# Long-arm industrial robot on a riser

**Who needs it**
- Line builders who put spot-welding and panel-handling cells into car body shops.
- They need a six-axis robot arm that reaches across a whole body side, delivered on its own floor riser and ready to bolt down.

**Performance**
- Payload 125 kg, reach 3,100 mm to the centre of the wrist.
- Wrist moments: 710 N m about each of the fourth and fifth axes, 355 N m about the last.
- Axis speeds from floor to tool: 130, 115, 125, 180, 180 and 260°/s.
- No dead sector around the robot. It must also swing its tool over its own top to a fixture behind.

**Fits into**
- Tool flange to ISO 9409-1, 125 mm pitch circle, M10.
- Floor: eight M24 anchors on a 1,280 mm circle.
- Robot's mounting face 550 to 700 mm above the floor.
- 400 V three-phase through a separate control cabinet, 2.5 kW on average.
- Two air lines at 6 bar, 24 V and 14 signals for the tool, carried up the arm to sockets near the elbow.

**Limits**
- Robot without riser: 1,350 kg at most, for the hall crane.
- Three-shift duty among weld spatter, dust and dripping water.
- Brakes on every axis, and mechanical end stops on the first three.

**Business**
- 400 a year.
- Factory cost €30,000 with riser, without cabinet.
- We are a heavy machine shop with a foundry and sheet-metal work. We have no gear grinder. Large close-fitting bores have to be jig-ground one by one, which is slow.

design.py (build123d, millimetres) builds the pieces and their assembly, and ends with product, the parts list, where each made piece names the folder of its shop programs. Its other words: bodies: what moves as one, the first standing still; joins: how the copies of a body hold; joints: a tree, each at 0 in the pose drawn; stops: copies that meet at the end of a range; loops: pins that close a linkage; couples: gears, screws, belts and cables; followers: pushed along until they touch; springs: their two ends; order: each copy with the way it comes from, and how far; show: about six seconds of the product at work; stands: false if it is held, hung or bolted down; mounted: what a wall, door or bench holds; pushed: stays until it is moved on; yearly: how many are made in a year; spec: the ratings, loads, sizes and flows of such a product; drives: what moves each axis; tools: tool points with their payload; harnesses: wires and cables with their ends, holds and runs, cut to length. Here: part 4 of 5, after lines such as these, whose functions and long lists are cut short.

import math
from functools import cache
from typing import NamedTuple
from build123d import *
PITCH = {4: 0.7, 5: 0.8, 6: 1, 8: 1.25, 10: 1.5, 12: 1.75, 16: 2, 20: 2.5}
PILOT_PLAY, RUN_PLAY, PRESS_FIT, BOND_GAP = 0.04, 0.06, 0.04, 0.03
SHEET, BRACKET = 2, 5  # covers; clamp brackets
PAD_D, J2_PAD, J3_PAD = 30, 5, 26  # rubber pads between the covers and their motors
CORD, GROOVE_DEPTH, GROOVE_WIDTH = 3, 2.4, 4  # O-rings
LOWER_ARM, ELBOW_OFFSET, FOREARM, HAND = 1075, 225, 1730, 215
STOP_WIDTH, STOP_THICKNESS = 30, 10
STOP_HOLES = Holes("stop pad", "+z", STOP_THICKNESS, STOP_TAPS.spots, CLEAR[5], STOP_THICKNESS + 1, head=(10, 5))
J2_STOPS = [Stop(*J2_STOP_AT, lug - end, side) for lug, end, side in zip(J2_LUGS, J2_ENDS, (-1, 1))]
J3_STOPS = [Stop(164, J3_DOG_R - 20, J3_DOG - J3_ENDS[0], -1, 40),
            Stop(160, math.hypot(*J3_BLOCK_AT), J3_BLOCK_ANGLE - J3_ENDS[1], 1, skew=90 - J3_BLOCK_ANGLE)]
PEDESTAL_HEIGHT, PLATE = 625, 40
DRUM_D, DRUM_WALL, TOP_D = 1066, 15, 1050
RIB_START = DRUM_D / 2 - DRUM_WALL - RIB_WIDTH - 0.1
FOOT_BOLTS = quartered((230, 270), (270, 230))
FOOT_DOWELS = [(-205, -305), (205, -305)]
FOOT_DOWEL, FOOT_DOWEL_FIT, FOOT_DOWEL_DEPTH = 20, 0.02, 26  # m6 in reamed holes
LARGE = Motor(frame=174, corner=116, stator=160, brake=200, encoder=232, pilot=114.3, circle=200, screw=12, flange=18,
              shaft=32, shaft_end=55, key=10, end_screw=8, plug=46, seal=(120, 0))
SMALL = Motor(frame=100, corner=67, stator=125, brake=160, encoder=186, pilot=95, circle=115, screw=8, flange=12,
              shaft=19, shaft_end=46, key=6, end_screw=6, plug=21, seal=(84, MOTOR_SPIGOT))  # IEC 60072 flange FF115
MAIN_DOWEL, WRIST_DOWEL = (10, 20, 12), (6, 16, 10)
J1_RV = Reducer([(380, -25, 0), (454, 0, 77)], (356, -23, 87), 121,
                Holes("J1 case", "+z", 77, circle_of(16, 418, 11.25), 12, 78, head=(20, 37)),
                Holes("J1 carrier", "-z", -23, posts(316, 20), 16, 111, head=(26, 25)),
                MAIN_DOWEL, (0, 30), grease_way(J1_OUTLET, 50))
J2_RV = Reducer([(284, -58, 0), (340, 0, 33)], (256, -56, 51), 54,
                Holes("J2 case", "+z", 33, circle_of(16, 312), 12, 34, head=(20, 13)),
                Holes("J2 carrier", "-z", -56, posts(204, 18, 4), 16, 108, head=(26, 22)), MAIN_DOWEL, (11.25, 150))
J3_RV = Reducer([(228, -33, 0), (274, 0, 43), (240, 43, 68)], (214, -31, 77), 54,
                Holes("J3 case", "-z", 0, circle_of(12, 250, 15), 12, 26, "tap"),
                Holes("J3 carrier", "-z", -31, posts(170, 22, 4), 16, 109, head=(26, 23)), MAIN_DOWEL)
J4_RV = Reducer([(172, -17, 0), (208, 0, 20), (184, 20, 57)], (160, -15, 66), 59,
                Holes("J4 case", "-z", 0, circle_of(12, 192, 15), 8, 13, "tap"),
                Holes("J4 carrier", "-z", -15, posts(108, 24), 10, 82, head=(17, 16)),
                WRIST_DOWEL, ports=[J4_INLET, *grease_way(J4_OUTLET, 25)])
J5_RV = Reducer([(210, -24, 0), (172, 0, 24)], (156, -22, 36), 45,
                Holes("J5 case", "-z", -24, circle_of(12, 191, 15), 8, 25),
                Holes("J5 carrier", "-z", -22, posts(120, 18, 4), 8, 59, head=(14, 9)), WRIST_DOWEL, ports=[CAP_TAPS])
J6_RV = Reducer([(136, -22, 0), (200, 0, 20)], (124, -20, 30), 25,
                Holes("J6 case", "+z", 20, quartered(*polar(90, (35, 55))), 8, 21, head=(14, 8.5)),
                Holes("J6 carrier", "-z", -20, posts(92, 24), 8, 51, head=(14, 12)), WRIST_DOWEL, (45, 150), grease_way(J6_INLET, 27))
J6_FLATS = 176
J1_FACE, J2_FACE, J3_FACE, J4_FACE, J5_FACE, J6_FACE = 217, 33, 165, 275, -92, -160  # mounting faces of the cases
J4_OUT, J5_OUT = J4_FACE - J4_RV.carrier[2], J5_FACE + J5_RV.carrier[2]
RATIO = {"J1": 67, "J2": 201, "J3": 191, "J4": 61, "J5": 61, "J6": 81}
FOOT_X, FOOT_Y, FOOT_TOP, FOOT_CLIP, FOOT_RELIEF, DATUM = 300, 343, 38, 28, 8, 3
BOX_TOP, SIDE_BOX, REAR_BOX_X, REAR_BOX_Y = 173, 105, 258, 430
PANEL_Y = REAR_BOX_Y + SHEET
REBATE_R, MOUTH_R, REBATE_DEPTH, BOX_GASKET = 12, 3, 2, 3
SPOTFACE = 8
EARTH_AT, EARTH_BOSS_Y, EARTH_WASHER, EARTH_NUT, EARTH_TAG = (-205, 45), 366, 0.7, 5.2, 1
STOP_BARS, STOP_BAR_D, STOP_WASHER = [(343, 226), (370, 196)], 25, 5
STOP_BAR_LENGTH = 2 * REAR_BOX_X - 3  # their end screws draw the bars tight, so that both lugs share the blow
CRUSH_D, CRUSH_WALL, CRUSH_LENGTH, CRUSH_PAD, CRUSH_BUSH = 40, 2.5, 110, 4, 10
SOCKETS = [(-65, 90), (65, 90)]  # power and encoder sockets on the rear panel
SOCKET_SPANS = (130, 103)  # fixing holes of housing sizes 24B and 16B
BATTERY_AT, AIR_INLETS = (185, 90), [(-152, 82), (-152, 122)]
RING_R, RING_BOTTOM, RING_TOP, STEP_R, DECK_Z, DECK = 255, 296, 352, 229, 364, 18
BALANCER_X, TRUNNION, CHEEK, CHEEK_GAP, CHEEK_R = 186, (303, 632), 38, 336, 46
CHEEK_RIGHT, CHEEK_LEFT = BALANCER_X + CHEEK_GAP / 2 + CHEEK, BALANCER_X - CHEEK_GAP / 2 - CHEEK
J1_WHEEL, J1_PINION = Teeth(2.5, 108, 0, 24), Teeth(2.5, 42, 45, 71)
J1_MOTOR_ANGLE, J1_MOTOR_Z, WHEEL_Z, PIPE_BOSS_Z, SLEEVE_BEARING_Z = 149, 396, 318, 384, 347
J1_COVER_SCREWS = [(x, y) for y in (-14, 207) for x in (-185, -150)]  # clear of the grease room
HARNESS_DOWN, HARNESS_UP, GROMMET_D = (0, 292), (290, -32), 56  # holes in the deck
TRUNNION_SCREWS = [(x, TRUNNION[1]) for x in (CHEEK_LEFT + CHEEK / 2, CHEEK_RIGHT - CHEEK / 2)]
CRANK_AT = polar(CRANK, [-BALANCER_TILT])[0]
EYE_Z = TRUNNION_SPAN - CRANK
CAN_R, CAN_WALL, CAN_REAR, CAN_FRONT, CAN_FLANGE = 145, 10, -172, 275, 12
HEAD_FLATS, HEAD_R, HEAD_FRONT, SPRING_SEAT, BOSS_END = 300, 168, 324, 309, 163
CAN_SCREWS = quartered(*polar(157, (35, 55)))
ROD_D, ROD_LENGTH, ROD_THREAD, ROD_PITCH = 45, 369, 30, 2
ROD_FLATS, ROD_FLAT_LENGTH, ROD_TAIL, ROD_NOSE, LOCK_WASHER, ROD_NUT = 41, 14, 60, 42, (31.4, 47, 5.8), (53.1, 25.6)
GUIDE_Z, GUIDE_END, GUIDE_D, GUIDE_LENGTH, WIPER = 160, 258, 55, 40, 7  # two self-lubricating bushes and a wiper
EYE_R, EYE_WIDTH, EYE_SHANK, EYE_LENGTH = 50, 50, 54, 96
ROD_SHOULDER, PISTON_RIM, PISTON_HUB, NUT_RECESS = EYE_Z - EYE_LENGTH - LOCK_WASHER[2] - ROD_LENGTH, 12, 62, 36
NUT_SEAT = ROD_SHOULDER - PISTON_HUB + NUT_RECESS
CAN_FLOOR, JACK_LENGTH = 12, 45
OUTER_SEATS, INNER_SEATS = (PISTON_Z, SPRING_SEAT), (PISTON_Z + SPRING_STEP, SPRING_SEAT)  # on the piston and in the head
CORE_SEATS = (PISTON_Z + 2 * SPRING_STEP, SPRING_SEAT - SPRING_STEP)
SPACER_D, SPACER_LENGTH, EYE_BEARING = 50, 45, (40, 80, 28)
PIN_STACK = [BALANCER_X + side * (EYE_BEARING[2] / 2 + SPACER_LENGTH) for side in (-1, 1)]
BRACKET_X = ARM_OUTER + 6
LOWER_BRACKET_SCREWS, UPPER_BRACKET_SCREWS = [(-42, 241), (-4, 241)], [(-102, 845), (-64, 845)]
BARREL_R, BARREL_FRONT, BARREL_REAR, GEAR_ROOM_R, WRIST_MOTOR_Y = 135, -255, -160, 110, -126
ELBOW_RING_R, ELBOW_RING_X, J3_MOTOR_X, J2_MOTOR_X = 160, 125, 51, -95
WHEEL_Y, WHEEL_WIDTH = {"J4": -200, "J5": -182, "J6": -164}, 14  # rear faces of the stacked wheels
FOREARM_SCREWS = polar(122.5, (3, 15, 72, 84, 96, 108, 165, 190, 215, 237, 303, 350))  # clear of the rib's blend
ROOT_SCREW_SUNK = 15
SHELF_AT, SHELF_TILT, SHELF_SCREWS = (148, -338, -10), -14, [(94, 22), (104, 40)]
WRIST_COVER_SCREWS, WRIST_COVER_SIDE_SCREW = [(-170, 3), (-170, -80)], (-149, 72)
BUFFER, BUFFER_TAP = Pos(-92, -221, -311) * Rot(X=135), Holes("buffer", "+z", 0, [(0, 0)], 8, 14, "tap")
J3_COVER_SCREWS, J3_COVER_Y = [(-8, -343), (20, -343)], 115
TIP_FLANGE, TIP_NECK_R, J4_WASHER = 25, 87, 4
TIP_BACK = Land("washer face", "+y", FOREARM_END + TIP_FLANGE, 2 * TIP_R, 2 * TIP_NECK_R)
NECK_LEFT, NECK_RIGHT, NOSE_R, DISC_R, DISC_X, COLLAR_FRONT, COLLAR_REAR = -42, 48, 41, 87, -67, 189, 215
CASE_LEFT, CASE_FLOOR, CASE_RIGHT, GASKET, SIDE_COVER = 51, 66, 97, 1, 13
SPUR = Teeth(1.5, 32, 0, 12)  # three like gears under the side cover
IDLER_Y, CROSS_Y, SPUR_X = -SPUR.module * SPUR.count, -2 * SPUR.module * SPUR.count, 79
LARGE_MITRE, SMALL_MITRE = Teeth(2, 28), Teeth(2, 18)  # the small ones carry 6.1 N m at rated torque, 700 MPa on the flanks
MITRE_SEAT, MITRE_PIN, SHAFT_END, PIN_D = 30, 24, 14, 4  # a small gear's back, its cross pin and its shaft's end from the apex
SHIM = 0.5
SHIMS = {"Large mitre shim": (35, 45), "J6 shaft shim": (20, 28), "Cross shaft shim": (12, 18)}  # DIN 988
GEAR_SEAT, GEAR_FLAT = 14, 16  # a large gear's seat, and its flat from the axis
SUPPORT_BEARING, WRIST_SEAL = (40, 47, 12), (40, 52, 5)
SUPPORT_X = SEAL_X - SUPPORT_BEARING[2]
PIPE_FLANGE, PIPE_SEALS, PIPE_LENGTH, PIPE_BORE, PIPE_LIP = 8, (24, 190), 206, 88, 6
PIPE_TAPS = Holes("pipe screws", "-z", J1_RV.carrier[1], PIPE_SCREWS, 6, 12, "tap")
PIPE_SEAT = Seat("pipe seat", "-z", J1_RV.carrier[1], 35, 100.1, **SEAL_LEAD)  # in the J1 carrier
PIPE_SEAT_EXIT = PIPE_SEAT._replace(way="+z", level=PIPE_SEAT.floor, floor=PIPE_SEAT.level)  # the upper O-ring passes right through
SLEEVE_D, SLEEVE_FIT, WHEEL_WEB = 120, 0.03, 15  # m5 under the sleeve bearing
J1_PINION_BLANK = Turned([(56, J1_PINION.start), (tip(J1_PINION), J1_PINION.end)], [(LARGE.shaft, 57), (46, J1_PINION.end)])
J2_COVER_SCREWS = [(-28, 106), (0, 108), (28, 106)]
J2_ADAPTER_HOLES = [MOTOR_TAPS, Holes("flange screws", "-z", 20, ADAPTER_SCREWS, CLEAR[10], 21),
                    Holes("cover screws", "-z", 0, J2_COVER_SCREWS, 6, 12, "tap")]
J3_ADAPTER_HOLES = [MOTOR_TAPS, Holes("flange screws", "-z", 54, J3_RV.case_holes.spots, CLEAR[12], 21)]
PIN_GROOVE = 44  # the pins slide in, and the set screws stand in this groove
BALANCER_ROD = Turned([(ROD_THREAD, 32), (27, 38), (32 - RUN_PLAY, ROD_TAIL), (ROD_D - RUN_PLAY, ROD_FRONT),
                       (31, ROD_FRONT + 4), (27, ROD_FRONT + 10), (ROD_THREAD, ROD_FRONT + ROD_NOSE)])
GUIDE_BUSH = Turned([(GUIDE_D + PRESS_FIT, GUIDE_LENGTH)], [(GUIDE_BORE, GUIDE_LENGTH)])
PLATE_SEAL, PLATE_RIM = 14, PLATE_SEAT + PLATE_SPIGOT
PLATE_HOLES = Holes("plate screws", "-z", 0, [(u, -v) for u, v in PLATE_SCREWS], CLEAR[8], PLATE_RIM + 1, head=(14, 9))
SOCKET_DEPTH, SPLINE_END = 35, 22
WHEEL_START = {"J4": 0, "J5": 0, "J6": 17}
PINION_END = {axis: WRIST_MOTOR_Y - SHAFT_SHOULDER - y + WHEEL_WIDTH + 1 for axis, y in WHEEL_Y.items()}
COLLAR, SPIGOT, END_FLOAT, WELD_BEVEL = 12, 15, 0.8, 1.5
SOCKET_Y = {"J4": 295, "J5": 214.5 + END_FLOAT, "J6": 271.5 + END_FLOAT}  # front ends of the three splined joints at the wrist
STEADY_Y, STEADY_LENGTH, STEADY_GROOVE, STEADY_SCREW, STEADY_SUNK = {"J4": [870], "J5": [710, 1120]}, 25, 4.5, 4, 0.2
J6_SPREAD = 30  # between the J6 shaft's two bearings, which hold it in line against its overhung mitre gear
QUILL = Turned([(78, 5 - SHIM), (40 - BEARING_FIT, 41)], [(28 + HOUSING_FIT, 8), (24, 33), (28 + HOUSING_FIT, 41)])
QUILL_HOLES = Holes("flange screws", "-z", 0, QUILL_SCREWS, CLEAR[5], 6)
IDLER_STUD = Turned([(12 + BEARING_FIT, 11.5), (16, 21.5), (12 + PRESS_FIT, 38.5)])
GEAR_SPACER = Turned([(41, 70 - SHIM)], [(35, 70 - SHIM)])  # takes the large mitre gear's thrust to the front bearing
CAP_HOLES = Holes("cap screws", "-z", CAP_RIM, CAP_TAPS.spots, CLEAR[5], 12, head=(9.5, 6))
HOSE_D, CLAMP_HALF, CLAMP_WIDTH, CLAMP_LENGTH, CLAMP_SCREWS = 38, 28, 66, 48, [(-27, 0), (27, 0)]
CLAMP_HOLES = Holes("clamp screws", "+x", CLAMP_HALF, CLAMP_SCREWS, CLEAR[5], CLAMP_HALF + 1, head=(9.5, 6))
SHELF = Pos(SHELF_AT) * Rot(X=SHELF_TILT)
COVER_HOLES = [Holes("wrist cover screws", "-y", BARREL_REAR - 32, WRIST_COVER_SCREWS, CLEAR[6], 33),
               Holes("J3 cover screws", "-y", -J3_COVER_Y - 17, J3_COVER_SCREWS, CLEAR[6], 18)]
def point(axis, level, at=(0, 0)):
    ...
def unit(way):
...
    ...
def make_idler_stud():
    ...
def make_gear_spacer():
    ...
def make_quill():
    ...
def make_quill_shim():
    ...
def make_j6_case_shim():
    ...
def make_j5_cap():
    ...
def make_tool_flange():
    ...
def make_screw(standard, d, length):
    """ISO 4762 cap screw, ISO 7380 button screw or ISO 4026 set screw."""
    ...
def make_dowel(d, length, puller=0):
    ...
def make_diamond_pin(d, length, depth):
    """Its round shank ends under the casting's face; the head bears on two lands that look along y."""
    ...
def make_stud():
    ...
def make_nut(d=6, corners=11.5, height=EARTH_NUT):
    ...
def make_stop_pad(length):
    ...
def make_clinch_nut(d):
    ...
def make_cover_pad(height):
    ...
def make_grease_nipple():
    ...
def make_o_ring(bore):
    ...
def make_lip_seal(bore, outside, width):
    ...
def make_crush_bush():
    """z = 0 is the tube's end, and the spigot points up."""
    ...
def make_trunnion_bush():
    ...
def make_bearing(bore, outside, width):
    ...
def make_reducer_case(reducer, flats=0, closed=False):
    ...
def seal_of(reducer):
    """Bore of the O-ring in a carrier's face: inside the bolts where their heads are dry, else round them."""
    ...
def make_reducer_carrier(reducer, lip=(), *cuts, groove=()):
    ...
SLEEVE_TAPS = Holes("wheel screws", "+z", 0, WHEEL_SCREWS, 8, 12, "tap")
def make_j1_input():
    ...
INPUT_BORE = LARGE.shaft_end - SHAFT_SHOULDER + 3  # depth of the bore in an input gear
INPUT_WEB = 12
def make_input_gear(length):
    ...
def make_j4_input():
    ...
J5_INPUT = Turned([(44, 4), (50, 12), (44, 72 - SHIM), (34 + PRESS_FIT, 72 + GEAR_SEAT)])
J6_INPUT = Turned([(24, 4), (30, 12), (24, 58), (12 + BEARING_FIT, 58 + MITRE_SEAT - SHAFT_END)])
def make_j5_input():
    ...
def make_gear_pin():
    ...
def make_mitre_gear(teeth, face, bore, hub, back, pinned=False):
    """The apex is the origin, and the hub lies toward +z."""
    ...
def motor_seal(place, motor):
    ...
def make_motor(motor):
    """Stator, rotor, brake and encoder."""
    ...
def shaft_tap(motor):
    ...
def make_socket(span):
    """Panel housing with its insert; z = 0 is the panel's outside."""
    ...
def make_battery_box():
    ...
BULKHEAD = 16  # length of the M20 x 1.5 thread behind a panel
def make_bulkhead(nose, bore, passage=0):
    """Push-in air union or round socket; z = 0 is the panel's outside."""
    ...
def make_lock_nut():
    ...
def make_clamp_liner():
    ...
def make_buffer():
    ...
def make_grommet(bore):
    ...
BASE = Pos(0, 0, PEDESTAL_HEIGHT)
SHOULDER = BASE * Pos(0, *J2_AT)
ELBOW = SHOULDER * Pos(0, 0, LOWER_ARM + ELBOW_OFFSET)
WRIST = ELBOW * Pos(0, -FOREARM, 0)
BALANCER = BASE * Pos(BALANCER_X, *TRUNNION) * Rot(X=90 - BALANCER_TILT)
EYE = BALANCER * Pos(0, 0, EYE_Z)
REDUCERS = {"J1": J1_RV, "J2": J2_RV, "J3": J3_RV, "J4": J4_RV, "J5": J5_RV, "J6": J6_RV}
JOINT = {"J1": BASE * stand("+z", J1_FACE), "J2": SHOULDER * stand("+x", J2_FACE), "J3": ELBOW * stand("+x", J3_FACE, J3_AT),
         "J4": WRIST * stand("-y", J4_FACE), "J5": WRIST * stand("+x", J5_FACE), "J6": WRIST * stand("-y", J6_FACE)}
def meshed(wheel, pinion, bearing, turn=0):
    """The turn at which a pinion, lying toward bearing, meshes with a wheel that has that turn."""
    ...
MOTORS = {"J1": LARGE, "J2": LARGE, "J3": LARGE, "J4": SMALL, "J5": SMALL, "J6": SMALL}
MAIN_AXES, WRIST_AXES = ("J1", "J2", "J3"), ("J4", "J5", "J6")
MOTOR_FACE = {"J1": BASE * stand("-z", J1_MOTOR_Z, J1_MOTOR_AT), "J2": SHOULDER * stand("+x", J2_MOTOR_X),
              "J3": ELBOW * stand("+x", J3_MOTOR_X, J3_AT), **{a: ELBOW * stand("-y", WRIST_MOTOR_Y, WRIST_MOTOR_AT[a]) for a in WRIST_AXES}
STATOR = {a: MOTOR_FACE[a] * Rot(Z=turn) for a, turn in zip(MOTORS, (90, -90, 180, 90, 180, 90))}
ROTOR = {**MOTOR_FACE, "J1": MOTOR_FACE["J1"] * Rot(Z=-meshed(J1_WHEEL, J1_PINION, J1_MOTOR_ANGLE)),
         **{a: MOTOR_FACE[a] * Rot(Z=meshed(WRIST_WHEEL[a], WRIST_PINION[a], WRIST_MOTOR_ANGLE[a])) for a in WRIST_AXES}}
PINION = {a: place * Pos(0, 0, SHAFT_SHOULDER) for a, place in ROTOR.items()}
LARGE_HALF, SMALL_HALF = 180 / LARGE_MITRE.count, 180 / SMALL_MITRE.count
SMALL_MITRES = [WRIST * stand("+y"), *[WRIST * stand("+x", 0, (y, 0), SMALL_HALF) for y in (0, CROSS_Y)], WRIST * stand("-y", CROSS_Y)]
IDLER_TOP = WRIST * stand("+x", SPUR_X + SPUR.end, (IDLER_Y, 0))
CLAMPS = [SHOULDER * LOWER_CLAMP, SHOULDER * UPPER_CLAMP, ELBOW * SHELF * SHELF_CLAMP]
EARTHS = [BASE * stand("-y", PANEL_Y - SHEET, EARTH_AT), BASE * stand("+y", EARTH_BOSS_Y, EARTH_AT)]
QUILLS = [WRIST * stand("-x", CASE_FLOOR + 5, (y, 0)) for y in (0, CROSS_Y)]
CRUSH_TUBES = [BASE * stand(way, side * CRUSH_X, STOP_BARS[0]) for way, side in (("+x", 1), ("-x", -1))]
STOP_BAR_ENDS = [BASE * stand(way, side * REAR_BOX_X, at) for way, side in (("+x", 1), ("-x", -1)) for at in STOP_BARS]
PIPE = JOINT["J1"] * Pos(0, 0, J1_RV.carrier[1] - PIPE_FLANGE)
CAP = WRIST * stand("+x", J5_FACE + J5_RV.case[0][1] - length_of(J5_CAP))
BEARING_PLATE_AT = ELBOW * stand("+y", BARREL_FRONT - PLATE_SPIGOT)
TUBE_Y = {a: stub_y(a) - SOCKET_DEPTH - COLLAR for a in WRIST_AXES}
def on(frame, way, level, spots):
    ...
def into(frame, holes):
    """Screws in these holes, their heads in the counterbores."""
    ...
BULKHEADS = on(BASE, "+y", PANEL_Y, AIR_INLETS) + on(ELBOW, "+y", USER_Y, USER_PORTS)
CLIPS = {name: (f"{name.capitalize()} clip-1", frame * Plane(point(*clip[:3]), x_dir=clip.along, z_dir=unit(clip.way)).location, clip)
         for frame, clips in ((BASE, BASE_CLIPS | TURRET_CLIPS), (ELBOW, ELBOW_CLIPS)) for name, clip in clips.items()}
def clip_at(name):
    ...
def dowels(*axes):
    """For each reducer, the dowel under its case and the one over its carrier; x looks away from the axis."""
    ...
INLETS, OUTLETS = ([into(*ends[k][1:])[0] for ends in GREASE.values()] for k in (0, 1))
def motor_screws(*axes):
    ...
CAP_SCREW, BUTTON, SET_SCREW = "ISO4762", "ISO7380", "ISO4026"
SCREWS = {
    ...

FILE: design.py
    "J1 cover screw": (BUTTON, 6, 10, "turret", on(BASE, "+z", DECK_Z + SHEET, J1_COVER_SCREWS)),
    "J2 case screw": (CAP_SCREW, 12, 40, "turret", into(JOINT["J2"], J2_RV.case_holes)),
    "J2 carrier bolt": (CAP_SCREW, 16, 110, "lower arm", into(JOINT["J2"], J2_RV.bolts)),
    "Adapter screw": (CAP_SCREW, 10, 35, "turret", into(MOTOR_FACE["J2"], J2_ADAPTER_HOLES[1])),
    "J2 input screw": (CAP_SCREW, 8, 30, "J2 rotor", [PINION["J2"] * Pos(0, 0, INPUT_BORE + INPUT_WEB)]),
    "J2 motor screw": (CAP_SCREW, 12, 35, "turret", motor_screws("J2")),
    "J2 cover screw": (BUTTON, 6, 12, "turret", on(SHOULDER, "-x", J2_MOTOR_X - SHEET, J2_COVER_SCREWS)),
    "Can screw": (CAP_SCREW, 10, 30, "can", on(BALANCER, "-z", CAN_FRONT - CAN_FLANGE, CAN_SCREWS)),
    "Trunnion screw": (SET_SCREW, 10, 20, "turret", on(BASE, "+y", TRUNNION[0] + PIN_GROOVE / 2 + 20, TRUNNION_SCREWS)),
    "Jack screw": (CAP_SCREW, 16, JACK_LENGTH, "can", [BALANCER * stand("-z", CAN_REAR + CAN_FLOOR + 1 - JACK_LENGTH)]),
    "Crank pin screw": (CAP_SCREW, 12, 30, "lower arm", on(SHOULDER, "-x", PIN_STACK[0] - 6, [CRANK_AT])),
    "Stop pad screw": (BUTTON, 5, 16, "lower arm", [place for seat in STOP_SEATS for place in into(SHOULDER * seat, STOP_HOLES)]),
    "Bracket screw": (BUTTON, 6, 12, "lower arm", on(SHOULDER, "+x", BRACKET_X + BRACKET, LOWER_BRACKET_SCREWS + UPPER_BRACKET_SCREWS)),
    "Arm clamp screw": (CAP_SCREW, 5, 55, "lower arm", into(CLAMPS[0], CLAMP_HOLES) + into(CLAMPS[1], CLAMP_HOLES)),
    "J3 carrier bolt": (CAP_SCREW, 16, 110, "lower arm", into(JOINT["J3"], J3_RV.bolts)),
    "J3 case screw": (CAP_SCREW, 12, 80, "elbow", into(MOTOR_FACE["J3"], J3_ADAPTER_HOLES[1])),
    "J3 input screw": (CAP_SCREW, 8, 30, "J3 rotor", [PINION["J3"] * Pos(0, 0, INPUT_BORE + INPUT_WEB)]),
    "J3 motor screw": (CAP_SCREW, 12, 35, "elbow", motor_screws("J3")),
    "J3 cover screw": (CAP_SCREW, 6, 25, "elbow", into(ELBOW, COVER_HOLES[1])),
    "Plate screw": (CAP_SCREW, 8, 25, "elbow", into(BEARING_PLATE_AT, PLATE_HOLES)),
    "Forearm screw": (CAP_SCREW, 10, 100, "elbow", on(ELBOW, "+y", BARREL_REAR - ROOT_SCREW_SUNK, FOREARM_SCREWS)),
    **{f"{a} pinion screw": (CAP_SCREW, 6, length, f"{a} rotor", [PINION[a] * Pos(0, 0, PINION_END[a] + 2)])
       for a, length in zip(WRIST_AXES, (60, 40, 25))},
    **{f"{a} steady screw": (SET_SCREW, STEADY_SCREW, STEADY_SCREW, f"{a} shaft", [ELBOW * stand("-y", TUBE_Y[a]) * p for p in steady_screws(a)])
       for a in STEADY_Y},
    "Wrist motor screw": (CAP_SCREW, 8, 20, "elbow", motor_screws(*WRIST_AXES)),
    "Wrist cover screw": (CAP_SCREW, 6, 40, "elbow", into(ELBOW, COVER_HOLES[0])),
    "Wrist cover side screw": (BUTTON, 6, 12, "elbow", on(ELBOW, "+x", 130 + SHEET, [WRIST_COVER_SIDE_SCREW])),
    "Shelf screw": (BUTTON, 6, 12, "elbow", on(ELBOW * SHELF, "+x", BRACKET, SHELF_SCREWS)),
    "Shelf clamp screw": (CAP_SCREW, 5, 55, "elbow", into(CLAMPS[2], CLAMP_HOLES)),
    "J4 case screw": (CAP_SCREW, 8, 40, "elbow", on(WRIST, "+y", J4_FACE + TIP_FLANGE + J4_WASHER, J4_RV.case_holes.spots)),
    "J4 carrier bolt": (CAP_SCREW, 10, 80, "wrist", into(JOINT["J4"], J4_RV.bolts)),
    "J5 carrier bolt": (CAP_SCREW, 8, 60, "wrist", into(JOINT["J5"], J5_RV.bolts)),
    "J5 case screw": (CAP_SCREW, 8, 35, "hand", into(JOINT["J5"], J5_RV.case_holes)),
    "J5 cap screw": (CAP_SCREW, 5, 12, "hand", into(CAP, CAP_HOLES)),
    "Quill screw": (CAP_SCREW, 5, 12, "hand", into(QUILLS[0], QUILL_HOLES) + into(QUILLS[1], QUILL_HOLES)),
    "Idler screw": (CAP_SCREW, 5, 10, "hand", [IDLER_TOP * Pos(0, 0, 1.2)]),
    "Side cover screw": (CAP_SCREW, 5, 16, "hand", into(WRIST, SIDE_COVER_CUTS[1])),
    "J6 case screw": (CAP_SCREW, 8, 25, "hand", into(JOINT["J6"], J6_RV.case_holes)),
    "J6 carrier bolt": (CAP_SCREW, 8, 50, "flange", into(JOINT["J6"], J6_RV.bolts))}

# A ring that turns against its load is pressed or bonded, and one that stands slides in. Only the two bearings between the nested wheels
# are pressed on both rings, by 0.01 each, which takes 16 um of C3's mean 22; a tube on the inner ring drives them home
BEARINGS = {  # type, sizes, body of the outer ring, body of the inner ring, places
    "Sleeve bearing": ("ball bearing 61824 C3", (120, 150, 16), "turret", "J1 wheel", [BASE * Pos(0, 0, SLEEVE_BEARING_Z)]),
    "Eye bearing": ("sealed spherical roller bearing BS2-2208-2RS", EYE_BEARING, "rod", "lower arm", [EYE * stand("+x", EYE_SEAT.floor)]),
    "J4 wheel bearing": ("ball bearing 61911 C3", (55, 80, 13), "elbow", "J4 shaft", [ELBOW * stand("-y", WHEEL_Y["J4"] - d) for d in (24, 37)]),
    "J5 wheel bearing": ("ball bearing 61907-2RS C3", (35, 55, 10), "J4 shaft", "J5 shaft", [ELBOW * stand("-y", WHEEL_Y["J4"])]),
    "J6 wheel bearing": ("ball bearing 61904-2RS C3", (20, 37, 9), "J5 shaft", "J6 shaft", [ELBOW * stand("-y", WHEEL_Y["J5"])]),
    "J6 tail bearing": ("double-row ball bearing 3905-2RS C3", (25, 42, 13), "elbow", "J6 shaft", [ELBOW * stand("+y", BARREL_REAR)]),
    "J5 rear bearing": ("ball bearing 6207-2RS C3", (35, 72, 17), "wrist", "J5 shaft", [WRIST * stand("-y", J4_OUT)]),
    "J5 front bearing": ("ball bearing 6007 C3", (35, 62, 14), "wrist", "J5 shaft", [WRIST * stand("-y", 128)]),
    "J6 shaft bearing": ("ball bearing 6001-2RS C3", (12, 28, 8), "J5 shaft", "J6 shaft", [WRIST * stand("+y", MITRE_SEAT + d) for d in (0, 8 + J6_SPREAD)]),
    "Rear quill bearing": ("ball bearing 6001 C3", (12, 28, 8), "hand", "rear cross shaft", [QUILLS[0] * Pos(0, 0, z) for z in (0, 33)]),
    "Front quill bearing": ("ball bearing 6001 C3", (12, 28, 8), "hand", "front cross shaft", [QUILLS[1] * Pos(0, 0, z) for z in (0, 33)]),
    "Support bearing": ("drawn cup needle roller bearing HK4012", SUPPORT_BEARING, "wrist", "hand", [WRIST * stand("+x", SUPPORT_X)]),
    "Idler bearing": ("double-row ball bearing 3001 C3", (12, 28, 12), "idler", "hand", [WRIST * stand("+x", SPUR_X, (IDLER_Y, 0))])}


def screws(name):
    return [place * make_screw(*SCREWS[name][:3]) for place in SCREWS[name][4]]


def shim_ring(name):
    return plain_ring(*SHIMS[name], SHIM)


def rings(name, inner):
    return [place * make_bearing(*BEARINGS[name][1])[inner] for place in BEARINGS[name][4]]


if __name__ == "__main__":
    rib, clamp_half, quill, cross_shaft, j4_stub = make_pedestal_rib(), make_clamp_half(), make_quill(), make_cross_shaft(), make_j4_stub()
    trunnion_pin, eye_spacer, steady_bush, nipple = make_trunnion_pin(), make_eye_spacer(), make_steady_bush(), make_grease_nipple()
    large_mitre = make_mitre_gear(LARGE_MITRE, 11, 34, 46, MITRE_SEAT + GEAR_SEAT)
    small_mitre = make_mitre_gear(SMALL_MITRE, 9, 12, 21, MITRE_SEAT, pinned=True)
    main_dowel, wrist_dowel, stop_pad = make_diamond_pin(*MAIN_DOWEL), make_diamond_pin(*WRIST_DOWEL), make_stop_pad(J2_STOPS[0].length)
    stop_bar, crush_tube, pipe_bush, guide_bush = make_stop_bar(), make_crush_tube(), make_pipe_bush(), turned_piece(GUIDE_BUSH)
    assembly = Compound(children=[
        make_floor_flange(),  # Floor flange-1
        Pos(0, 0, PLATE) * make_drum(),  # Drum-1
        *[Rot(Z=a) * Pos(RIB_START, DRUM_WALL / 2, PLATE) * Rot(X=90) * rib for a in (45, 135, 225, 315)],  # Pedestal rib
        Pos(0, 0, PEDESTAL_HEIGHT - PLATE) * make_top_plate(),  # Top plate-1
        *[p * make_dowel(FOOT_DOWEL + FOOT_DOWEL_FIT, 60, 10) for p in on(BASE, "+z", -FOOT_DOWEL_DEPTH, FOOT_DOWELS)],  # Foot dowel
        *[p * plain_ring(21, 37, 3) for p in on(BASE, "+z", FOOT_TOP - SPOTFACE, FOOT_BOLTS)],  # Foot washer
        BASE * make_base(),  # Base-1
        BASE * make_stop_block(),  # Stop block-1
        *[p * stop_bar for p in on(BASE, "+x", -STOP_BAR_LENGTH / 2, STOP_BARS)],  # Stop bar
        *[end * plain_ring(13, 36, STOP_WASHER) for end in STOP_BAR_ENDS],  # Stop bar washer

        *[place * crush_tube for place in CRUSH_TUBES],  # Crush tube
        *[place * stand(way, z) * make_crush_bush() for place in CRUSH_TUBES for way, z in (("+z", 0), ("-z", CRUSH_LENGTH))],  # Crush tube bush
        BASE * make_connector_box(),  # Connector box-1
        BASE * Pos(0, REAR_BOX_Y - (REBATE_DEPTH + BOX_GASKET) / 2, 0) * make_box_gasket(),  # Box gasket-1
        BASE * make_hatch(),  # Hatch-1
        BASE * stand("+y", PANEL_Y, SOCKETS[0]) * make_socket(SOCKET_SPANS[0]),  # Power socket-1
        BASE * stand("+y", PANEL_Y, SOCKETS[1]) * make_socket(SOCKET_SPANS[1]),  # Encoder socket-1
        BASE * stand("+y", PANEL_Y, BATTERY_AT) * make_battery_box(),  # Battery box-1
        *[p * make_clinch_nut(4) for p in on(BASE, "-y", PANEL_Y - SHEET, PANEL_SCREWS)],  # Panel nut
        EARTHS[1] * Pos(0, 0, 18) * make_stud(),  # Earth stud-1
        *[place * plain_ring(6.4, 11, EARTH_WASHER) for place in EARTHS],  # Toothed washer
        *[place * Pos(0, 0, EARTH_WASHER + z) * make_nut() for place in EARTHS for z in (0, EARTH_NUT + EARTH_TAG)],  # Earth nut
        JOINT["J1"] * make_reducer_case(J1_RV),  # J1 reducer case-1
        JOINT["J1"] * make_reducer_carrier(J1_RV, (PIPE_SEAT.d, PIPE_SEAT.level, PIPE_SEAT.floor), PIPE_TAPS, PIPE_SEAT, PIPE_SEAT_EXIT),  # J1 reducer carrier-1
        JOINT["J1"] * Pos(0, 0, J1_RV.carrier[2] - GROOVE_DEPTH / 2) * make_o_ring(seal_of(J1_RV)),  # J1 O-ring-1
        JOINT["J2"] * make_reducer_case(J2_RV),  # J2 reducer case-1
        JOINT["J2"] * make_reducer_carrier(J2_RV),  # J2 reducer carrier-1
        JOINT["J2"] * Pos(0, 0, J2_RV.carrier[2] - GROOVE_DEPTH / 2) * make_o_ring(seal_of(J2_RV)),  # J2 O-ring-1
        JOINT["J3"] * make_reducer_case(J3_RV),  # J3 reducer case-1
        JOINT["J3"] * make_reducer_carrier(J3_RV),  # J3 reducer carrier-1
        JOINT["J3"] * Pos(0, 0, J3_RV.carrier[2] - GROOVE_DEPTH / 2) * make_o_ring(seal_of(J3_RV)),  # J3 O-ring-1
        JOINT["J4"] * make_reducer_case(J4_RV),  # J4 reducer case-1
        JOINT["J4"] * make_reducer_carrier(J4_RV, (54, 52, 66), groove=(-5, 3)),  # J4 reducer carrier-1
        JOINT["J4"] * Pos(0, 0, J4_RV.carrier[2] - GROOVE_DEPTH / 2) * make_o_ring(seal_of(J4_RV)),  # J4 O-ring-1
        JOINT["J5"] * make_reducer_case(J5_RV, closed=True),  # J5 reducer case-1
        JOINT["J5"] * make_reducer_carrier(J5_RV, groove=(-20, -12)),  # J5 reducer carrier-1
        JOINT["J5"] * Pos(0, 0, J5_RV.carrier[2] - GROOVE_DEPTH / 2) * make_o_ring(seal_of(J5_RV)),  # J5 O-ring-1
        JOINT["J6"] * make_reducer_case(J6_RV, J6_FLATS),  # J6 reducer case-1
        JOINT["J6"] * make_reducer_carrier(J6_RV, groove=(12, 20)),  # J6 reducer carrier-1
        JOINT["J6"] * Pos(0, 0, J6_RV.carrier[2] - GROOVE_DEPTH / 2) * make_o_ring(seal_of(J6_RV)),  # J6 O-ring-1
        *[place * main_dowel for place in dowels(*MAIN_AXES)],  # Main dowel
        *[place * wrist_dowel for place in dowels(*WRIST_AXES)],  # Wrist dowel
        BASE * Pos(0, 0, WHEEL_Z) * make_j1_input(),  # J1 reducer input-1
        PINION["J2"] * make_input_gear(160),  # J2 reducer input-1
        PINION["J3"] * make_input_gear(172),  # J3 reducer input-1
        WRIST * stand("-y", SOCKET_Y["J4"] + SOCKET_DEPTH) * make_j4_input(),  # J4 reducer input-1
        WRIST * stand("+x", -MITRE_SEAT - length_of(J5_INPUT), turn=LARGE_HALF) * make_j5_input(),  # J5 reducer input-1
        WRIST * stand("+y", CROSS_Y - SHAFT_END - length_of(J6_INPUT)) * turned_piece(J6_INPUT, pin_hole(J6_INPUT)),  # J6 reducer input-1
        *[STATOR[a] * make_motor(LARGE)[0] for a in MAIN_AXES],  # Main motor stator
        *[ROTOR[a] * make_motor(LARGE)[1] for a in MAIN_AXES],  # Main motor rotor
        *[STATOR[a] * make_motor(LARGE)[2] for a in MAIN_AXES],  # Main motor brake
        *[STATOR[a] * make_motor(LARGE)[3] for a in MAIN_AXES],  # Main motor encoder
        *[motor_seal(STATOR[a], LARGE) for a in MAIN_AXES],  # Main motor O-ring
        *[STATOR[a] * make_motor(SMALL)[0] for a in WRIST_AXES],  # Wrist motor stator
        *[ROTOR[a] * make_motor(SMALL)[1] for a in WRIST_AXES],  # Wrist motor rotor
        *[STATOR[a] * make_motor(SMALL)[2] for a in WRIST_AXES],  # Wrist motor brake
        *[STATOR[a] * make_motor(SMALL)[3] for a in WRIST_AXES],  # Wrist motor encoder
        *[motor_seal(STATOR[a], SMALL) for a in WRIST_AXES],  # Wrist motor O-ring
        BASE * make_turret(),  # Turret-1
        BASE * make_stop_dog(),  # Stop dog-1
        PIPE * make_cable_pipe(),  # Cable pipe-1
        *[PIPE * Pos(0, 0, z) * make_o_ring(95) for z in PIPE_SEALS],  # Pipe O-ring
        *[PIPE * stand(way, z) * pipe_bush for way, z in (("+z", -PIPE_LIP), ("-z", PIPE_LENGTH + PIPE_LIP))],  # Pipe bush
        BASE * Pos(0, 0, WHEEL_Z) * make_centre_wheel(),  # Centre wheel-1
        BASE * Pos(0, 0, WHEEL_Z + WHEEL_WEB) * make_sleeve_spacer(),  # Sleeve spacer-1
        PINION["J1"] * make_j1_pinion(),  # J1 pinion-1
        PINION["J1"] * Pos(0, 0, J1_PINION_BLANK.inside[0][1]) * plain_ring(8.4, 40, 3),  # J1 pinion washer-1
        MOTOR_FACE["J2"] * make_j2_adapter(),  # J2 adapter-1
        BASE * make_j1_cover(),  # J1 cover-1
        BASE * make_cover_stay(),  # Cover stay-1
        SHOULDER * make_j2_cover(),  # J2 cover-1
        SHOULDER * Pos(J2_MOTOR_X - 140, 0, LARGE.frame / 2 + J2_PAD) * make_cover_pad(J2_PAD),  # J2 cover pad-1
        *[p * make_grommet(HOSE_D) for p in on(BASE, "+z", DECK_Z, (HARNESS_DOWN, HARNESS_UP))],  # Deck grommet
        BALANCER * make_balancer_can(),  # Balancer can-1
        BALANCER * make_balancer_head(),  # Balancer head-1
        *[BALANCER * Pos(0, 0, z) * guide_bush for z in (GUIDE_Z, GUIDE_END - WIPER - 3 - GUIDE_LENGTH)],  # Guide bush
        BALANCER * Pos(0, 0, GUIDE_END - WIPER - 1) * make_lip_seal(ROD_D, GUIDE_D, WIPER),  # Rod wiper-1
        BALANCER * stand("-z", CAN_REAR) * make_nut(16, 27.7, 14.8),  # Jack nut-1
        BALANCER * Pos(0, 0, ROD_SHOULDER - ROD_TAIL) * make_balancer_rod(),  # Balancer rod-1
        *[BALANCER * stand("-z", z) * plain_ring(*LOCK_WASHER) for z in (NUT_SEAT, EYE_Z - EYE_LENGTH)],  # Rod lock washer
        BALANCER * stand("-z", NUT_SEAT - LOCK_WASHER[2]) * make_nut(ROD_THREAD, *ROD_NUT),  # Piston nut-1
        BALANCER * Pos(0, 0, ROD_SHOULDER - PISTON_HUB) * make_piston(),  # Piston-1
        BALANCER * Pos(0, 0, OUTER_SEATS[0]) * make_outer_spring(),  # Outer spring-1
        BALANCER * Pos(0, 0, INNER_SEATS[0]) * make_inner_spring(),  # Inner spring-1
        BALANCER * Pos(0, 0, CORE_SEATS[0]) * make_core_spring(),  # Core spring-1
        EYE * make_rod_eye(),  # Rod eye-1
        *[BALANCER * stand(way, x) * make_trunnion_bush() for way, x in (("-x", BOSS_END), ("+x", -BOSS_END))],  # Trunnion bush
        *[BASE * stand(way, x, TRUNNION) * trunnion_pin for way, x in (("-x", CHEEK_RIGHT + 6), ("+x", CHEEK_LEFT - 6))],  # Trunnion pin
        SHOULDER * stand("-x", PIN_STACK[1] + 6, CRANK_AT) * make_crank_pin(),  # Crank pin-1
        SHOULDER * stand("-x", PIN_STACK[0], CRANK_AT) * make_pin_washer(),  # Pin washer-1
        *[SHOULDER * stand(way, x, CRANK_AT) * eye_spacer for way, x in zip(("+x", "-x"), PIN_STACK)],  # Eye spacer
        SHOULDER * make_lower_arm(),  # Lower arm-1
        *[SHOULDER * seat * stop_pad for seat in STOP_SEATS[:3]],  # Stop pad
        SHOULDER * STOP_SEATS[3] * make_stop_pad(J3_STOPS[0].length),  # Short stop pad-1
        SHOULDER * make_lower_bracket(),  # Lower bracket-1
        SHOULDER * make_upper_bracket(),  # Upper bracket-1
        *[place * Rot(Z=angle) * clamp_half for place in CLAMPS for angle in (180, 0)],  # Clamp half
        *[place * make_clamp_liner() for place in CLAMPS],  # Clamp liner
        ELBOW * make_elbow_housing(),  # Elbow housing-1
        ELBOW * BUFFER * make_buffer(),  # Buffer-1
        MOTOR_FACE["J3"] * make_j3_adapter(),  # J3 adapter-1
        BEARING_PLATE_AT * make_bearing_plate(),  # Bearing plate-1
        BEARING_PLATE_AT * Pos(0, 0, PLATE_SEAL) * make_o_ring(221),  # Plate O-ring-1
        ELBOW * stand("+y", BARREL_FRONT - 5) * make_lip_seal(55, 72, 8),  # Gear room seal-1
        ELBOW * make_forearm(),  # Forearm-1
        *[p * plain_ring(8.4, 17, J4_WASHER) for p in on(ELBOW, "+y", TIP_BACK.level, J4_RV.case_holes.spots)],  # J4 case washer
        ELBOW * make_wrist_motor_cover(),  # Wrist motor cover-1
        ELBOW * make_j3_cover(),  # J3 cover-1
        *[ELBOW * stand(way, y, (-80, -250)) * make_cover_pad(J3_PAD) for way, y in (("+y", J3_COVER_Y - SHEET), ("-y", SHEET - J3_COVER_Y))],  # J3 cover pad
        *[p * make_clinch_nut(6) for p in on(ELBOW, "+y", BARREL_REAR + SHEET, WRIST_COVER_SCREWS) + on(ELBOW, "+y", SHEET - J3_COVER_Y, J3_COVER_SCREWS)],  # Clinch nut
        ELBOW * SHELF * make_shelf(),  # Shelf-1
        PINION["J4"] * make_j4_pinion(),  # J4 pinion-1
        ELBOW * stand("-y", WHEEL_Y["J4"] + WHEEL_START["J4"]) * make_j4_wheel(),  # J4 wheel-1
        ELBOW * stand("-y", stub_y("J4")) * j4_stub,  # J4 stub-1
        ELBOW * stand("-y", TUBE_Y["J4"]) * make_j4_tube(),  # J4 tube-1
        PINION["J5"] * make_j5_pinion(),  # J5 pinion-1
        ELBOW * stand("-y", WHEEL_Y["J5"] + WHEEL_START["J5"]) * make_j5_wheel(),  # J5 wheel-1
        ELBOW * stand("-y", stub_y("J5")) * make_j5_stub(),  # J5 stub-1
        ELBOW * stand("-y", TUBE_Y["J5"]) * make_j5_tube(),  # J5 tube-1
        PINION["J6"] * make_j6_pinion(),  # J6 pinion-1
        ELBOW * stand("-y", WHEEL_Y["J6"] + WHEEL_START["J6"]) * make_j6_wheel(),  # J6 wheel-1
        ELBOW * stand("-y", stub_y("J6")) * make_j6_stub(),  # J6 stub-1
        ELBOW * stand("-y", TUBE_Y["J6"]) * make_j6_tube(),  # J6 tube-1
        *[PINION[a] * Pos(0, 0, PINION_END[a]) * plain_ring(6.4, 30, 2) for a in WRIST_AXES],  # Pinion washer
        WRIST * stand("+y", SOCKET_Y["J4"] + END_FLOAT) * j4_stub,  # J4 stub-2
        WRIST * stand("+y", SOCKET_Y["J5"]) * make_j5_coupling(),  # J5 coupling-1
        WRIST * stand("+y", SOCKET_Y["J6"]) * make_j6_coupling(),  # J6 coupling-1
        *[WRIST * stand("+y", y - STEADY_LENGTH / 2) * steady_bush for y in STEADY_Y["J5"]],  # Steady bush
        WRIST * stand("+y", STEADY_Y["J4"][0] - STEADY_LENGTH / 2) * make_outer_steady_bush(),  # Outer steady bush-1
        WRIST * make_wrist_body(),  # Wrist body-1
        WRIST * stand("-y", SOCKET_Y["J5"] + SOCKET_DEPTH - END_FLOAT) * make_j5_shaft(),  # J5 shaft-1
        WRIST * stand("-y", SOCKET_Y["J6"] + SOCKET_DEPTH - END_FLOAT) * make_j6_shaft(),  # J6 shaft-1
        WRIST * stand("+y") * large_mitre,  # Large mitre gear-1
        WRIST * stand("-x", turn=-LARGE_HALF) * large_mitre,  # Large mitre gear-2
        *[place * small_mitre for place in SMALL_MITRES],  # Small mitre gear
        *[place * make_gear_pin() for place in SMALL_MITRES],  # Gear pin
        WRIST * stand("+y", MITRE_SEAT + GEAR_SEAT) * make_gear_spacer(),  # Gear spacer-1
        WRIST * stand("+y", MITRE_SEAT + GEAR_SEAT + length_of(GEAR_SPACER)) * shim_ring("Large mitre shim"),  # Large mitre shim-1
        WRIST * stand("-x", -MITRE_SEAT - GEAR_SEAT) * shim_ring("Large mitre shim"),  # Large mitre shim-2
        WRIST * stand("+y", MITRE_SEAT + 8) * make_j6_shaft_spacer(),  # J6 shaft spacer-1
        WRIST * stand("+y", MITRE_SEAT + 16 + J6_SPREAD) * shim_ring("J6 shaft shim"),  # J6 shaft shim-1
        *[place * Pos(0, 0, -SHIM) * shim_ring("Cross shaft shim") for place in QUILLS],  # Cross shaft shim
        *[place * Pos(0, 0, QUILL.outside[0][1]) * make_quill_shim() for place in QUILLS],  # Quill shim
        JOINT["J6"] * Pos(0, 0, -SHIM) * make_j6_case_shim(),  # J6 case shim-1
        WRIST * make_tilting_housing(),  # Tilting housing-1
        WRIST * stand("-x", NECK_RIGHT) * make_lip_seal(*WRIST_SEAL),  # Wrist seal-1
        CAP * make_j5_cap(),  # J5 cap-1
        *[place * quill for place in QUILLS],  # Quill
        *[WRIST * stand("-x", SPUR_X + SPUR.end, (y, 0), -SMALL_HALF) * cross_shaft for y in (0, CROSS_Y)],  # Cross shaft
        WRIST * stand("+x", SPUR_X, (IDLER_Y, 0), meshed(SPUR, SPUR, 180, SMALL_HALF)) * make_idler(),  # Idler-1
        WRIST * stand("-x", SPUR_X + IDLER_STUD.outside[0][1], (IDLER_Y, 0)) * make_idler_stud(),  # Idler stud-1
        IDLER_TOP * plain_ring(5.3, 15, 1.2),  # Idler washer-1
        WRIST * Pos((CASE_RIGHT + COVER_X - GASKET) / 2, 0, 0) * make_side_gasket(),  # Side gasket-1
        WRIST * make_side_cover(),  # Side cover-1
        WRIST * stand("+y", -HAND) * make_tool_flange(),  # Tool flange-1
        *[p * make_bulkhead(20, 12, 7) for p in BULKHEADS[:4]],  # Air union
        BULKHEADS[4] * make_bulkhead(23, 19),  # Tool socket-1
        *[p * make_lock_nut() for p in BULKHEADS],  # Lock nut
        clip_at("base"),  # Base clip-1
        clip_at("guide"),  # Guide clip-1
        clip_at("leg"),  # Leg clip-1
        clip_at("rear deck"),  # Rear deck clip-1
        clip_at("front deck"),  # Front deck clip-1
        clip_at("under deck"),  # Under deck clip-1
        clip_at("apron"),  # Apron clip-1
        clip_at("motor wall"),  # Motor wall clip-1
        *[inlet * nipple for inlet in INLETS],  # Grease nipple
        *[outlet * make_screw(SET_SCREW, 10, 10) for outlet in OUTLETS],  # Grease plug
        *rings("Sleeve bearing", 0),  # Sleeve bearing outer
        *rings("Sleeve bearing", 1),  # Sleeve bearing inner
        *rings("Eye bearing", 0),  # Eye bearing outer
        *rings("Eye bearing", 1),  # Eye bearing inner
        *rings("J4 wheel bearing", 0),  # J4 wheel bearing outer
        *rings("J4 wheel bearing", 1),  # J4 wheel bearing inner
        *rings("J5 wheel bearing", 0),  # J5 wheel bearing outer
        *rings("J5 wheel bearing", 1),  # J5 wheel bearing inner
        *rings("J6 wheel bearing", 0),  # J6 wheel bearing outer
        *rings("J6 wheel bearing", 1),  # J6 wheel bearing inner
        *rings("J6 tail bearing", 0),  # J6 tail bearing outer
        *rings("J6 tail bearing", 1),  # J6 tail bearing inner
        *rings("J5 rear bearing", 0),  # J5 rear bearing outer
        *rings("J5 rear bearing", 1),  # J5 rear bearing inner
        *rings("J5 front bearing", 0),  # J5 front bearing outer
        *rings("J5 front bearing", 1),  # J5 front bearing inner
        *rings("J6 shaft bearing", 0),  # J6 shaft bearing outer
        *rings("J6 shaft bearing", 1),  # J6 shaft bearing inner
        *rings("Rear quill bearing", 0),  # Rear quill bearing outer
        *rings("Rear quill bearing", 1),  # Rear quill bearing inner
        *rings("Front quill bearing", 0),  # Front quill bearing outer
        *rings("Front quill bearing", 1),  # Front quill bearing inner
        *rings("Support bearing", 0),  # Support bearing outer
        *rings("Support bearing", 1),  # Support bearing inner
        *rings("Idler bearing", 0),  # Idler bearing outer
        *rings("Idler bearing", 1),  # Idler bearing inner
        *screws("Foot bolt"),  # Foot bolt
        *screws("Stop bar screw"),  # Stop bar screw
        *screws("Stop dog screw"),  # Stop dog screw
        *screws("Rim screw"),  # Rim screw
        *screws("Box screw"),  # Box screw
        *screws("Hatch screw"),  # Hatch screw
        *screws("Panel screw"),  # Panel screw
        *screws("Earth screw"),  # Earth screw
        *screws("J1 case screw"),  # J1 case screw
        *screws("J1 carrier bolt"),  # J1 carrier bolt
        *screws("Wheel screw"),  # Wheel screw
        *screws("Pipe screw"),  # Pipe screw
        *screws("J1 pinion screw"),  # J1 pinion screw
        *screws("J1 motor screw"),  # J1 motor screw
        *screws("J1 cover screw"),  # J1 cover screw
        *screws("J2 case screw"),  # J2 case screw
        *screws("J2 carrier bolt"),  # J2 carrier bolt
        *screws("Adapter screw"),  # Adapter screw
        *screws("J2 input screw"),  # J2 input screw
        *screws("J2 motor screw"),  # J2 motor screw
        *screws("J2 cover screw"),  # J2 cover screw
        *screws("Can screw"),  # Can screw
        *screws("Trunnion screw"),  # Trunnion screw
        *screws("Jack screw"),  # Jack screw
        *screws("Crank pin screw"),  # Crank pin screw
        *screws("Stop pad screw"),  # Stop pad screw
        *screws("Bracket screw"),  # Bracket screw
        *screws("Arm clamp screw"),  # Arm clamp screw
        *screws("J3 carrier bolt"),  # J3 carrier bolt
        *screws("J3 case screw"),  # J3 case screw
        *screws("J3 input screw"),  # J3 input screw

        *screws("J3 motor screw"),  # J3 motor screw
        *screws("J3 cover screw"),  # J3 cover screw
        *screws("Plate screw"),  # Plate screw
        *screws("Forearm screw"),  # Forearm screw
        *screws("J4 steady screw"),  # J4 steady screw
        *screws("J5 steady screw"),  # J5 steady screw
        *screws("Wrist motor screw"),  # Wrist motor screw
        *screws("Wrist cover screw"),  # Wrist cover screw
        *screws("Wrist cover side screw"),  # Wrist cover side screw
        *screws("Shelf screw"),  # Shelf screw
        *screws("Shelf clamp screw"),  # Shelf clamp screw
        *screws("J4 case screw"),  # J4 case screw
        *screws("J4 carrier bolt"),  # J4 carrier bolt
        *screws("J5 carrier bolt"),  # J5 carrier bolt
        *screws("J5 case screw"),  # J5 case screw
        *screws("J5 cap screw"),  # J5 cap screw
        *screws("Quill screw"),  # Quill screw
        *screws("Idler screw"),  # Idler screw
        *screws("Side cover screw"),  # Side cover screw
        *screws("J6 case screw"),  # J6 case screw
        *screws("J6 carrier bolt"),  # J6 carrier bolt
        *screws("J4 pinion screw"),  # J4 pinion screw
        *screws("J5 pinion screw"),  # J5 pinion screw
        *screws("J6 pinion screw"),  # J6 pinion screw
    ])


# ======================================================================================================
# Product
# ======================================================================================================
YELLOW, ORANGE, BLACK = "#f0e60f paint", "#c9650f paint", "blackened steel"
IRON, GREY_IRON, S235, DC01, C45 = "ductile iron", "cast iron", "mild steel S235", "steel DC01", "steel C45"
GEAR_STEEL, ALLOY_STEEL, S355, A356 = "case-hardening steel 16MnCr5", "alloy steel 42CrMo4", "structural steel S355", "aluminium A356"
MADE = [  # material, finish, pieces
    (S235, "#ece2da paint", ["Floor flange", "Top plate"]),
    (S235, "#62605c paint", ["Drum", "Pedestal rib"]),
    (GREY_IRON, ORANGE, ["Base"]),
    (DC01, ORANGE, ["Connector box", "Hatch"]),
    (IRON, YELLOW, ["Turret", "Lower arm", "Balancer can", "Balancer head", "Elbow housing", "Wrist body", "Tilting housing"]),
    (GREY_IRON, "black paint", ["J2 adapter"]),
    (GREY_IRON, YELLOW, ["J3 adapter"]),
    (GREY_IRON, "cast iron", ["Bearing plate"]),
    (IRON, "cast iron", ["Piston"]),
    (A356, YELLOW, ["Forearm", "J5 cap", "Side cover"]),
    (DC01, YELLOW, ["J1 cover", "Cover stay", "J2 cover", "J3 cover", "Wrist motor cover"]),
    (S235, YELLOW, ["Lower bracket", "Upper bracket", "Shelf"]),
    ("aluminium 6061-T6", YELLOW, ["Clamp half"]),
    (GEAR_STEEL, "steel", ["J5 shaft", "J6 shaft", "Cross shaft", "Idler", "Quill"]),
    # With no gear grinder, the fast gears in the elbow are cut last in tempered bar, so that no quench spoils teeth or splines.
    # Their flanks see 600 MPa at peak torque and bear 750
    (ALLOY_STEEL, "steel", [f"{a} {part}" for a in WRIST_AXES for part in ("pinion", "wheel")]),
    (S355, "steel", ["J5 coupling", "J6 coupling", *[f"{a} {part}" for a in WRIST_AXES for part in ("tube", "stub")]]),
    (S355, BLACK, ["Cable pipe", "Rod eye"]),
    (ALLOY_STEEL, BLACK, ["Trunnion pin", "Crank pin", "Stop bar"]),
    (ALLOY_STEEL, "chrome", ["Balancer rod"]),
    (ALLOY_STEEL, YELLOW, ["Stop dog"]),
    (S235, "zinc steel", ["Crush tube"]),
    ("stainless spring steel 301", "steel", ["Quill shim", "J6 case shim"]),
    (C45, BLACK, ["Pin washer", "Eye spacer", "Tool flange", "Stop block"]),
    (C45, "steel", ["Idler stud", "Gear spacer", "Sleeve spacer", "J6 shaft spacer"]),
    ("acetal (POM)", "white plastic", ["Pipe bush"]),
    ("sintered bronze", "bronze", ["Steady bush", "Outer steady bush"]),
    ("spring steel", "black paint", ["Outer spring", "Inner spring", "Core spring"]),
    ("foam", "black rubber", ["Box gasket"]),
    ("rubber NBR", "black rubber", ["Side gasket"])]


def xyz(place, *local):
    return [round(v, 3) for v in (place * Pos(*local or (0, 0, 0))).position]


def toward(place, *local):
    return [round(v, 6) for v in (place * Pos(*local or (0, 0, 1))).position - place.position]


def thread(male, d, pitch, start, end):
    return {"male": male, "d": d, "pitch": pitch, "from": list(start), "to": list(end)}


def tapped(holes):
    mouths = [point(holes.way, holes.level, at) for at in holes.spots] if holes.kind == "tap" else []
    return [thread(False, holes.d, PITCH[holes.d], p, p - unit(holes.way) * holes.depth) for p in mouths]


def each(name, count=0):
    return [f"{name}-{k + 1}" for k in range(count or len(SCREWS[name][4]))]


def ones(*names):
    return [f"{name}-1" for name in names]


def bearing(name, k=1):
    return [f"{name} outer-{k}", f"{name} inner-{k}"]


def motor_part(axis, part):
    return f"{'Main' if axis in MAIN_AXES else 'Wrist'} motor {part}-{list(MOTORS).index(axis) % 3 + 1}"


def motor_case(*axes):
    return [motor_part(a, part) for a in axes for part in ("stator", "brake", "encoder", "O-ring")]


def reducer_parts(axis):
    return ones(*[f"{axis} reducer {part}" for part in ("case", "carrier", "input")])


def output(axis):
    return ones(f"{axis} reducer carrier", f"{axis} O-ring")


pieces = {name: {"folder": name.lower().replace(" ", "_"), "material": material, "finish": finish}
          for material, finish, names in MADE for name in names}
pieces["Balancer rod"]["threads"] = [thread(True, ROD_THREAD, ROD_PITCH, (0, 0, a), (0, 0, b))
                                     for a, b in ((0, BALANCER_ROD.outside[0][1]), (BALANCER_ROD.outside[-2][1], length_of(BALANCER_ROD)))]
pieces["Rod eye"]["threads"] = [thread(False, ROD_THREAD, ROD_PITCH, (0, 0, -EYE_LENGTH), (0, 0, EYE_THREAD - EYE_LENGTH))]
pieces |= {name: {"bought": f"{standard} M{d}x{length}", "finish": BLACK} for name, (standard, d, length, _, _) in SCREWS.items()}
pieces["Foot bolt"]["finish"], pieces["Side cover screw"]["finish"], pieces["Box screw"]["finish"] = "zinc steel", YELLOW, ORANGE
for name in ("Bracket screw", "Arm clamp screw", "Shelf screw", "Shelf clamp screw", "Wrist cover screw", "J4 case screw", "J5 cap screw"):
    pieces[name]["finish"] = YELLOW
for name, (kind, (d, outside, width), *_) in BEARINGS.items():
    for part, share in (("outer", 0.6), ("inner", 0.4)):
        pieces[f"{name} {part}"] = {"bought": f"{kind} {d}x{outside}x{width}", "finish": "steel", "material": "bearing steel 100Cr6",
                                    "grams": round(share * 0.0043 * (outside ** 2 - d ** 2) * width)}
# The reducers' ratings. At 85 % the motors give 4390, 5120, 4870, 830, 830 and 610 N m.
RATED = {"J1": 4000, "J2": 4900, "J3": 4800, "J4": 800, "J5": 800, "J6": 420}  # N m
SPEED = {"J1": 130, "J2": 115, "J3": 125, "J4": 180, "J5": 180, "J6": 260}  # degrees a second
REDUCER_KG = {"J1": (36, 64, 3), "J2": (17, 35, 1.9), "J3": (10.3, 24, 2.1), "J4": (5.3, 9.5, 0.8), "J5": (3.5, 7.4, 0.9), "J6": (2.7, 4.1, 0.2)}
for axis, reducer in REDUCERS.items():
    for part, kg in zip(("case", "carrier", "input"), REDUCER_KG[axis]):
        pieces[f"{axis} reducer {part}"] = {
            "bought": f"{'hollow ' * (axis in ('J1', 'J4'))}cycloidal reducer {RATIO[axis]}:1, {RATED[axis]} N m, with main bearings and lip seals",
            "finish": "steel" if part == "input" else BLACK, "material": ALLOY_STEEL, "grams": round(1000 * kg)}
    pieces[f"{axis} reducer case"]["threads"] = [hole for holes in (reducer.case_holes, *reducer.ports) for hole in tapped(holes)]
pieces["J1 reducer input"]["threads"], pieces["J1 reducer carrier"]["threads"] = tapped(SLEEVE_TAPS), tapped(PIPE_TAPS)
for name, motor, rating, grams in (("Main", LARGE, "5.5 kW 30 N m", (17500, 7000, 4200, 300)), ("Wrist", SMALL, "2.5 kW 8 N m", (4300, 1700, 1200, 200))):
    for part, finish, mass in zip(("stator", "rotor", "brake", "encoder"), ("black paint", "steel", "black paint", "red plastic"), grams):
        pieces[f"{name} motor {part}"] = {"bought": f"AC servo motor 400 V {rating} 4000 rpm with brake, absolute encoder and thermal protector", "finish": finish, "grams": mass}
    pieces[f"{name} motor rotor"]["threads"] = tapped(shaft_tap(motor))
O_RINGS = {"Main motor": LARGE.seal[0], "Wrist motor": SMALL.seal[0], "Pipe": 95, "Plate": 221, **{a: seal_of(r) for a, r in REDUCERS.items()}}
pieces |= {f"{name} O-ring": {"bought": f"ORING {bore}x{CORD}", "material": "rubber NBR"} for name, bore in O_RINGS.items()}
pieces |= {copy[:-2]: {"bought": f"hinged cable clip {clip.bore}, rubber-lined, M6 stud, {clip.out} to its centre", "finish": "zinc steel",
                       "grams": clip.bore + clip.out // 2, "threads": [thread(True, 6, 1, (0, 0, 0), (0, 0, -8))]} for copy, _, clip in CLIPS.values()}
pieces["Guide clip"]["bought"] = pieces["Guide clip"]["bought"].replace("rubber-lined", "with a nylon sliding liner")
pieces |= {name: {"bought": bought, "finish": "nickel", "material": "brass C360", "grams": 60, "threads": [thread(True, 20, 1.5, (0, 0, 0), (0, 0, -BULKHEAD))]}
           for name, bought in (("Air union", "push-in bulkhead union for 12 mm hose, M20x1.5"), ("Tool socket", "M23 panel socket, 19 pins, M20x1.5"))}
pieces |= {
    "Lock nut": {"bought": "gland lock nut M20x1.5", "finish": "nickel", "material": "brass C360", "grams": 6,
                 "threads": [thread(False, 20, 1.5, (0, 0, -SHEET), (0, 0, -SHEET - 4))]},
    **{name: {"bought": f"shim ring DIN 988 {d}x{outside}x{SHIM}, thickness picked at assembly", "finish": "steel", "material": DC01,
              "grams": round(0.0062 * (outside ** 2 - d ** 2) * SHIM, 1)} for name, (d, outside) in SHIMS.items()},
    "Piston nut": {"bought": "hexagon nut ISO 8673 M30x2, class 8", "finish": BLACK, "material": C45, "grams": 230,
                   "threads": [thread(False, ROD_THREAD, ROD_PITCH, (0, 0, 0), (0, 0, ROD_NUT[1]))]},
    "Rod lock washer": {"bought": "wedge-locking washer pair DIN 25201 31.4x47x5.8", "finish": "zinc steel", "material": ALLOY_STEEL, "grams": 42},
    "Stop bar washer": {"bought": f"shaft end washer 13x36x{STOP_WASHER}", "finish": BLACK, "material": C45, "grams": 35},
    "Crush tube bush": {"bought": f"flanged polyurethane bush 25x35x{CRUSH_BUSH}, flange {CRUSH_D}x{CRUSH_PAD}, 90 Shore A", "finish": "black rubber",
                        "material": "TPU", "grams": 7},
    "Foot dowel": {"bought": "pull-out dowel pin ISO 8735 20 m6 x 60", "finish": "steel", "material": C45, "grams": 130},
    "Foot washer": {"bought": "ISO7089 M20"}, "Earth nut": {"bought": "ISO4032 M6"}, "Jack nut": {"bought": "ISO4032 M16"},
    **{name: {"bought": f"hardened and ground diamond locating pin {d}x{length}, shank p6, head {d - RUN_PLAY:g}", "finish": "steel",
              "material": "bearing steel 100Cr6", "grams": grams}
       for name, (d, length, _), grams in (("Main dowel", MAIN_DOWEL, 10), ("Wrist dowel", WRIST_DOWEL, 3))},
    "J4 case washer": {"bought": f"hardened thick washer 8.4x17x{J4_WASHER}", "finish": YELLOW, "material": C45, "grams": 5},
    # The J1 pair runs at up to 20 m/s, and comes ground from the reducer's maker
    **{name: {"bought": f"{kind} of the hollow reducer, module {teeth.module}, {teeth.count} teeth, case-hardened, flanks ground to ISO 1328 grade 5",
              "finish": "steel", "material": GEAR_STEEL, "grams": grams}
       for name, kind, teeth, grams in (("Centre wheel", "centre gear", J1_WHEEL, 7900), ("J1 pinion", "input gear", J1_PINION, 2000))},
    **{name: {"bought": f"polyurethane stop pad {stop.length}x{STOP_WIDTH}x{STOP_THICKNESS}, 70 Shore D, two counterbored holes", "finish": "black rubber",
              "grams": stop.length // 3} for name, stop in (("Stop pad", J2_STOPS[0]), ("Short stop pad", J3_STOPS[0]))},
    "Guide bush": {"bought": f"self-lubricating graphite-plugged bronze bush {ROD_D}x{GUIDE_D}x{GUIDE_LENGTH}, bore E7", "finish": "bronze",
                   "material": "phosphor bronze", "grams": 240},
    "Rod wiper": {"bought": f"metal-cased rod wiper seal {ROD_D}x{GUIDE_D}x{WIPER}", "finish": "black rubber", "material": "rubber NBR", "grams": 15},
    "Toothed washer": {"bought": "toothed lock washer DIN 6798 A 6.4", "finish": "zinc steel", "material": "spring steel", "grams": 0.4},
    "Clinch nut": {"bought": "CLINCH M6"}, "Grease plug": {"bought": "ISO4026 M10x10"},
    "Grease nipple": {"bought": "grease nipple DIN 71412 A M10", "finish": "zinc steel", "grams": 9, "threads": [thread(True, 10, 1.5, (0, 0, 0), (0, 0, -7))]},
    "J1 pinion washer": {"bought": "shaft end washer 8.4x40x3", "finish": BLACK, "material": C45, "grams": 28},
    "Idler washer": {"bought": "large washer DIN 9021 5.3x15x1.2", "finish": BLACK, "material": C45, "grams": 1.5},
    "Gear pin": {"bought": "heavy coiled spring pin ISO 8748 4x20", "finish": BLACK, "material": "spring steel", "grams": 1.5},
    "J2 cover pad": {"bought": f"FOOT {PAD_D}x{J2_PAD}"}, "J3 cover pad": {"bought": f"FOOT {PAD_D}x{J3_PAD}"}, "Panel nut": {"bought": "CLINCH M4"},
    "Earth stud": {"bought": "ROD M6x30"},
    "Pinion washer": {"bought": "shaft end washer 6.4x30x2", "finish": BLACK, "material": C45, "grams": 11},
    "Power socket": {"bought": "modular heavy-duty panel socket 24B with flange gasket, IP65, 400 V: 12 pins of 40 A for 1.5 to 6 mm2, "
                               "24 of 16 A for 0.5 to 4 mm2, two earth screws", "finish": "grey paint", "grams": 380},
    "Encoder socket": {"bought": "heavy-duty panel socket 16B with flange gasket, IP65, 72 pins, 50 V 10 A", "finish": "grey paint", "grams": 240},
    "Battery box": {"bought": "gasketed panel battery box with four alkaline C cells, 6 V, and a resettable fuse of 0.5 A", "finish": "black plastic", "material": "ABS", "grams": 380},
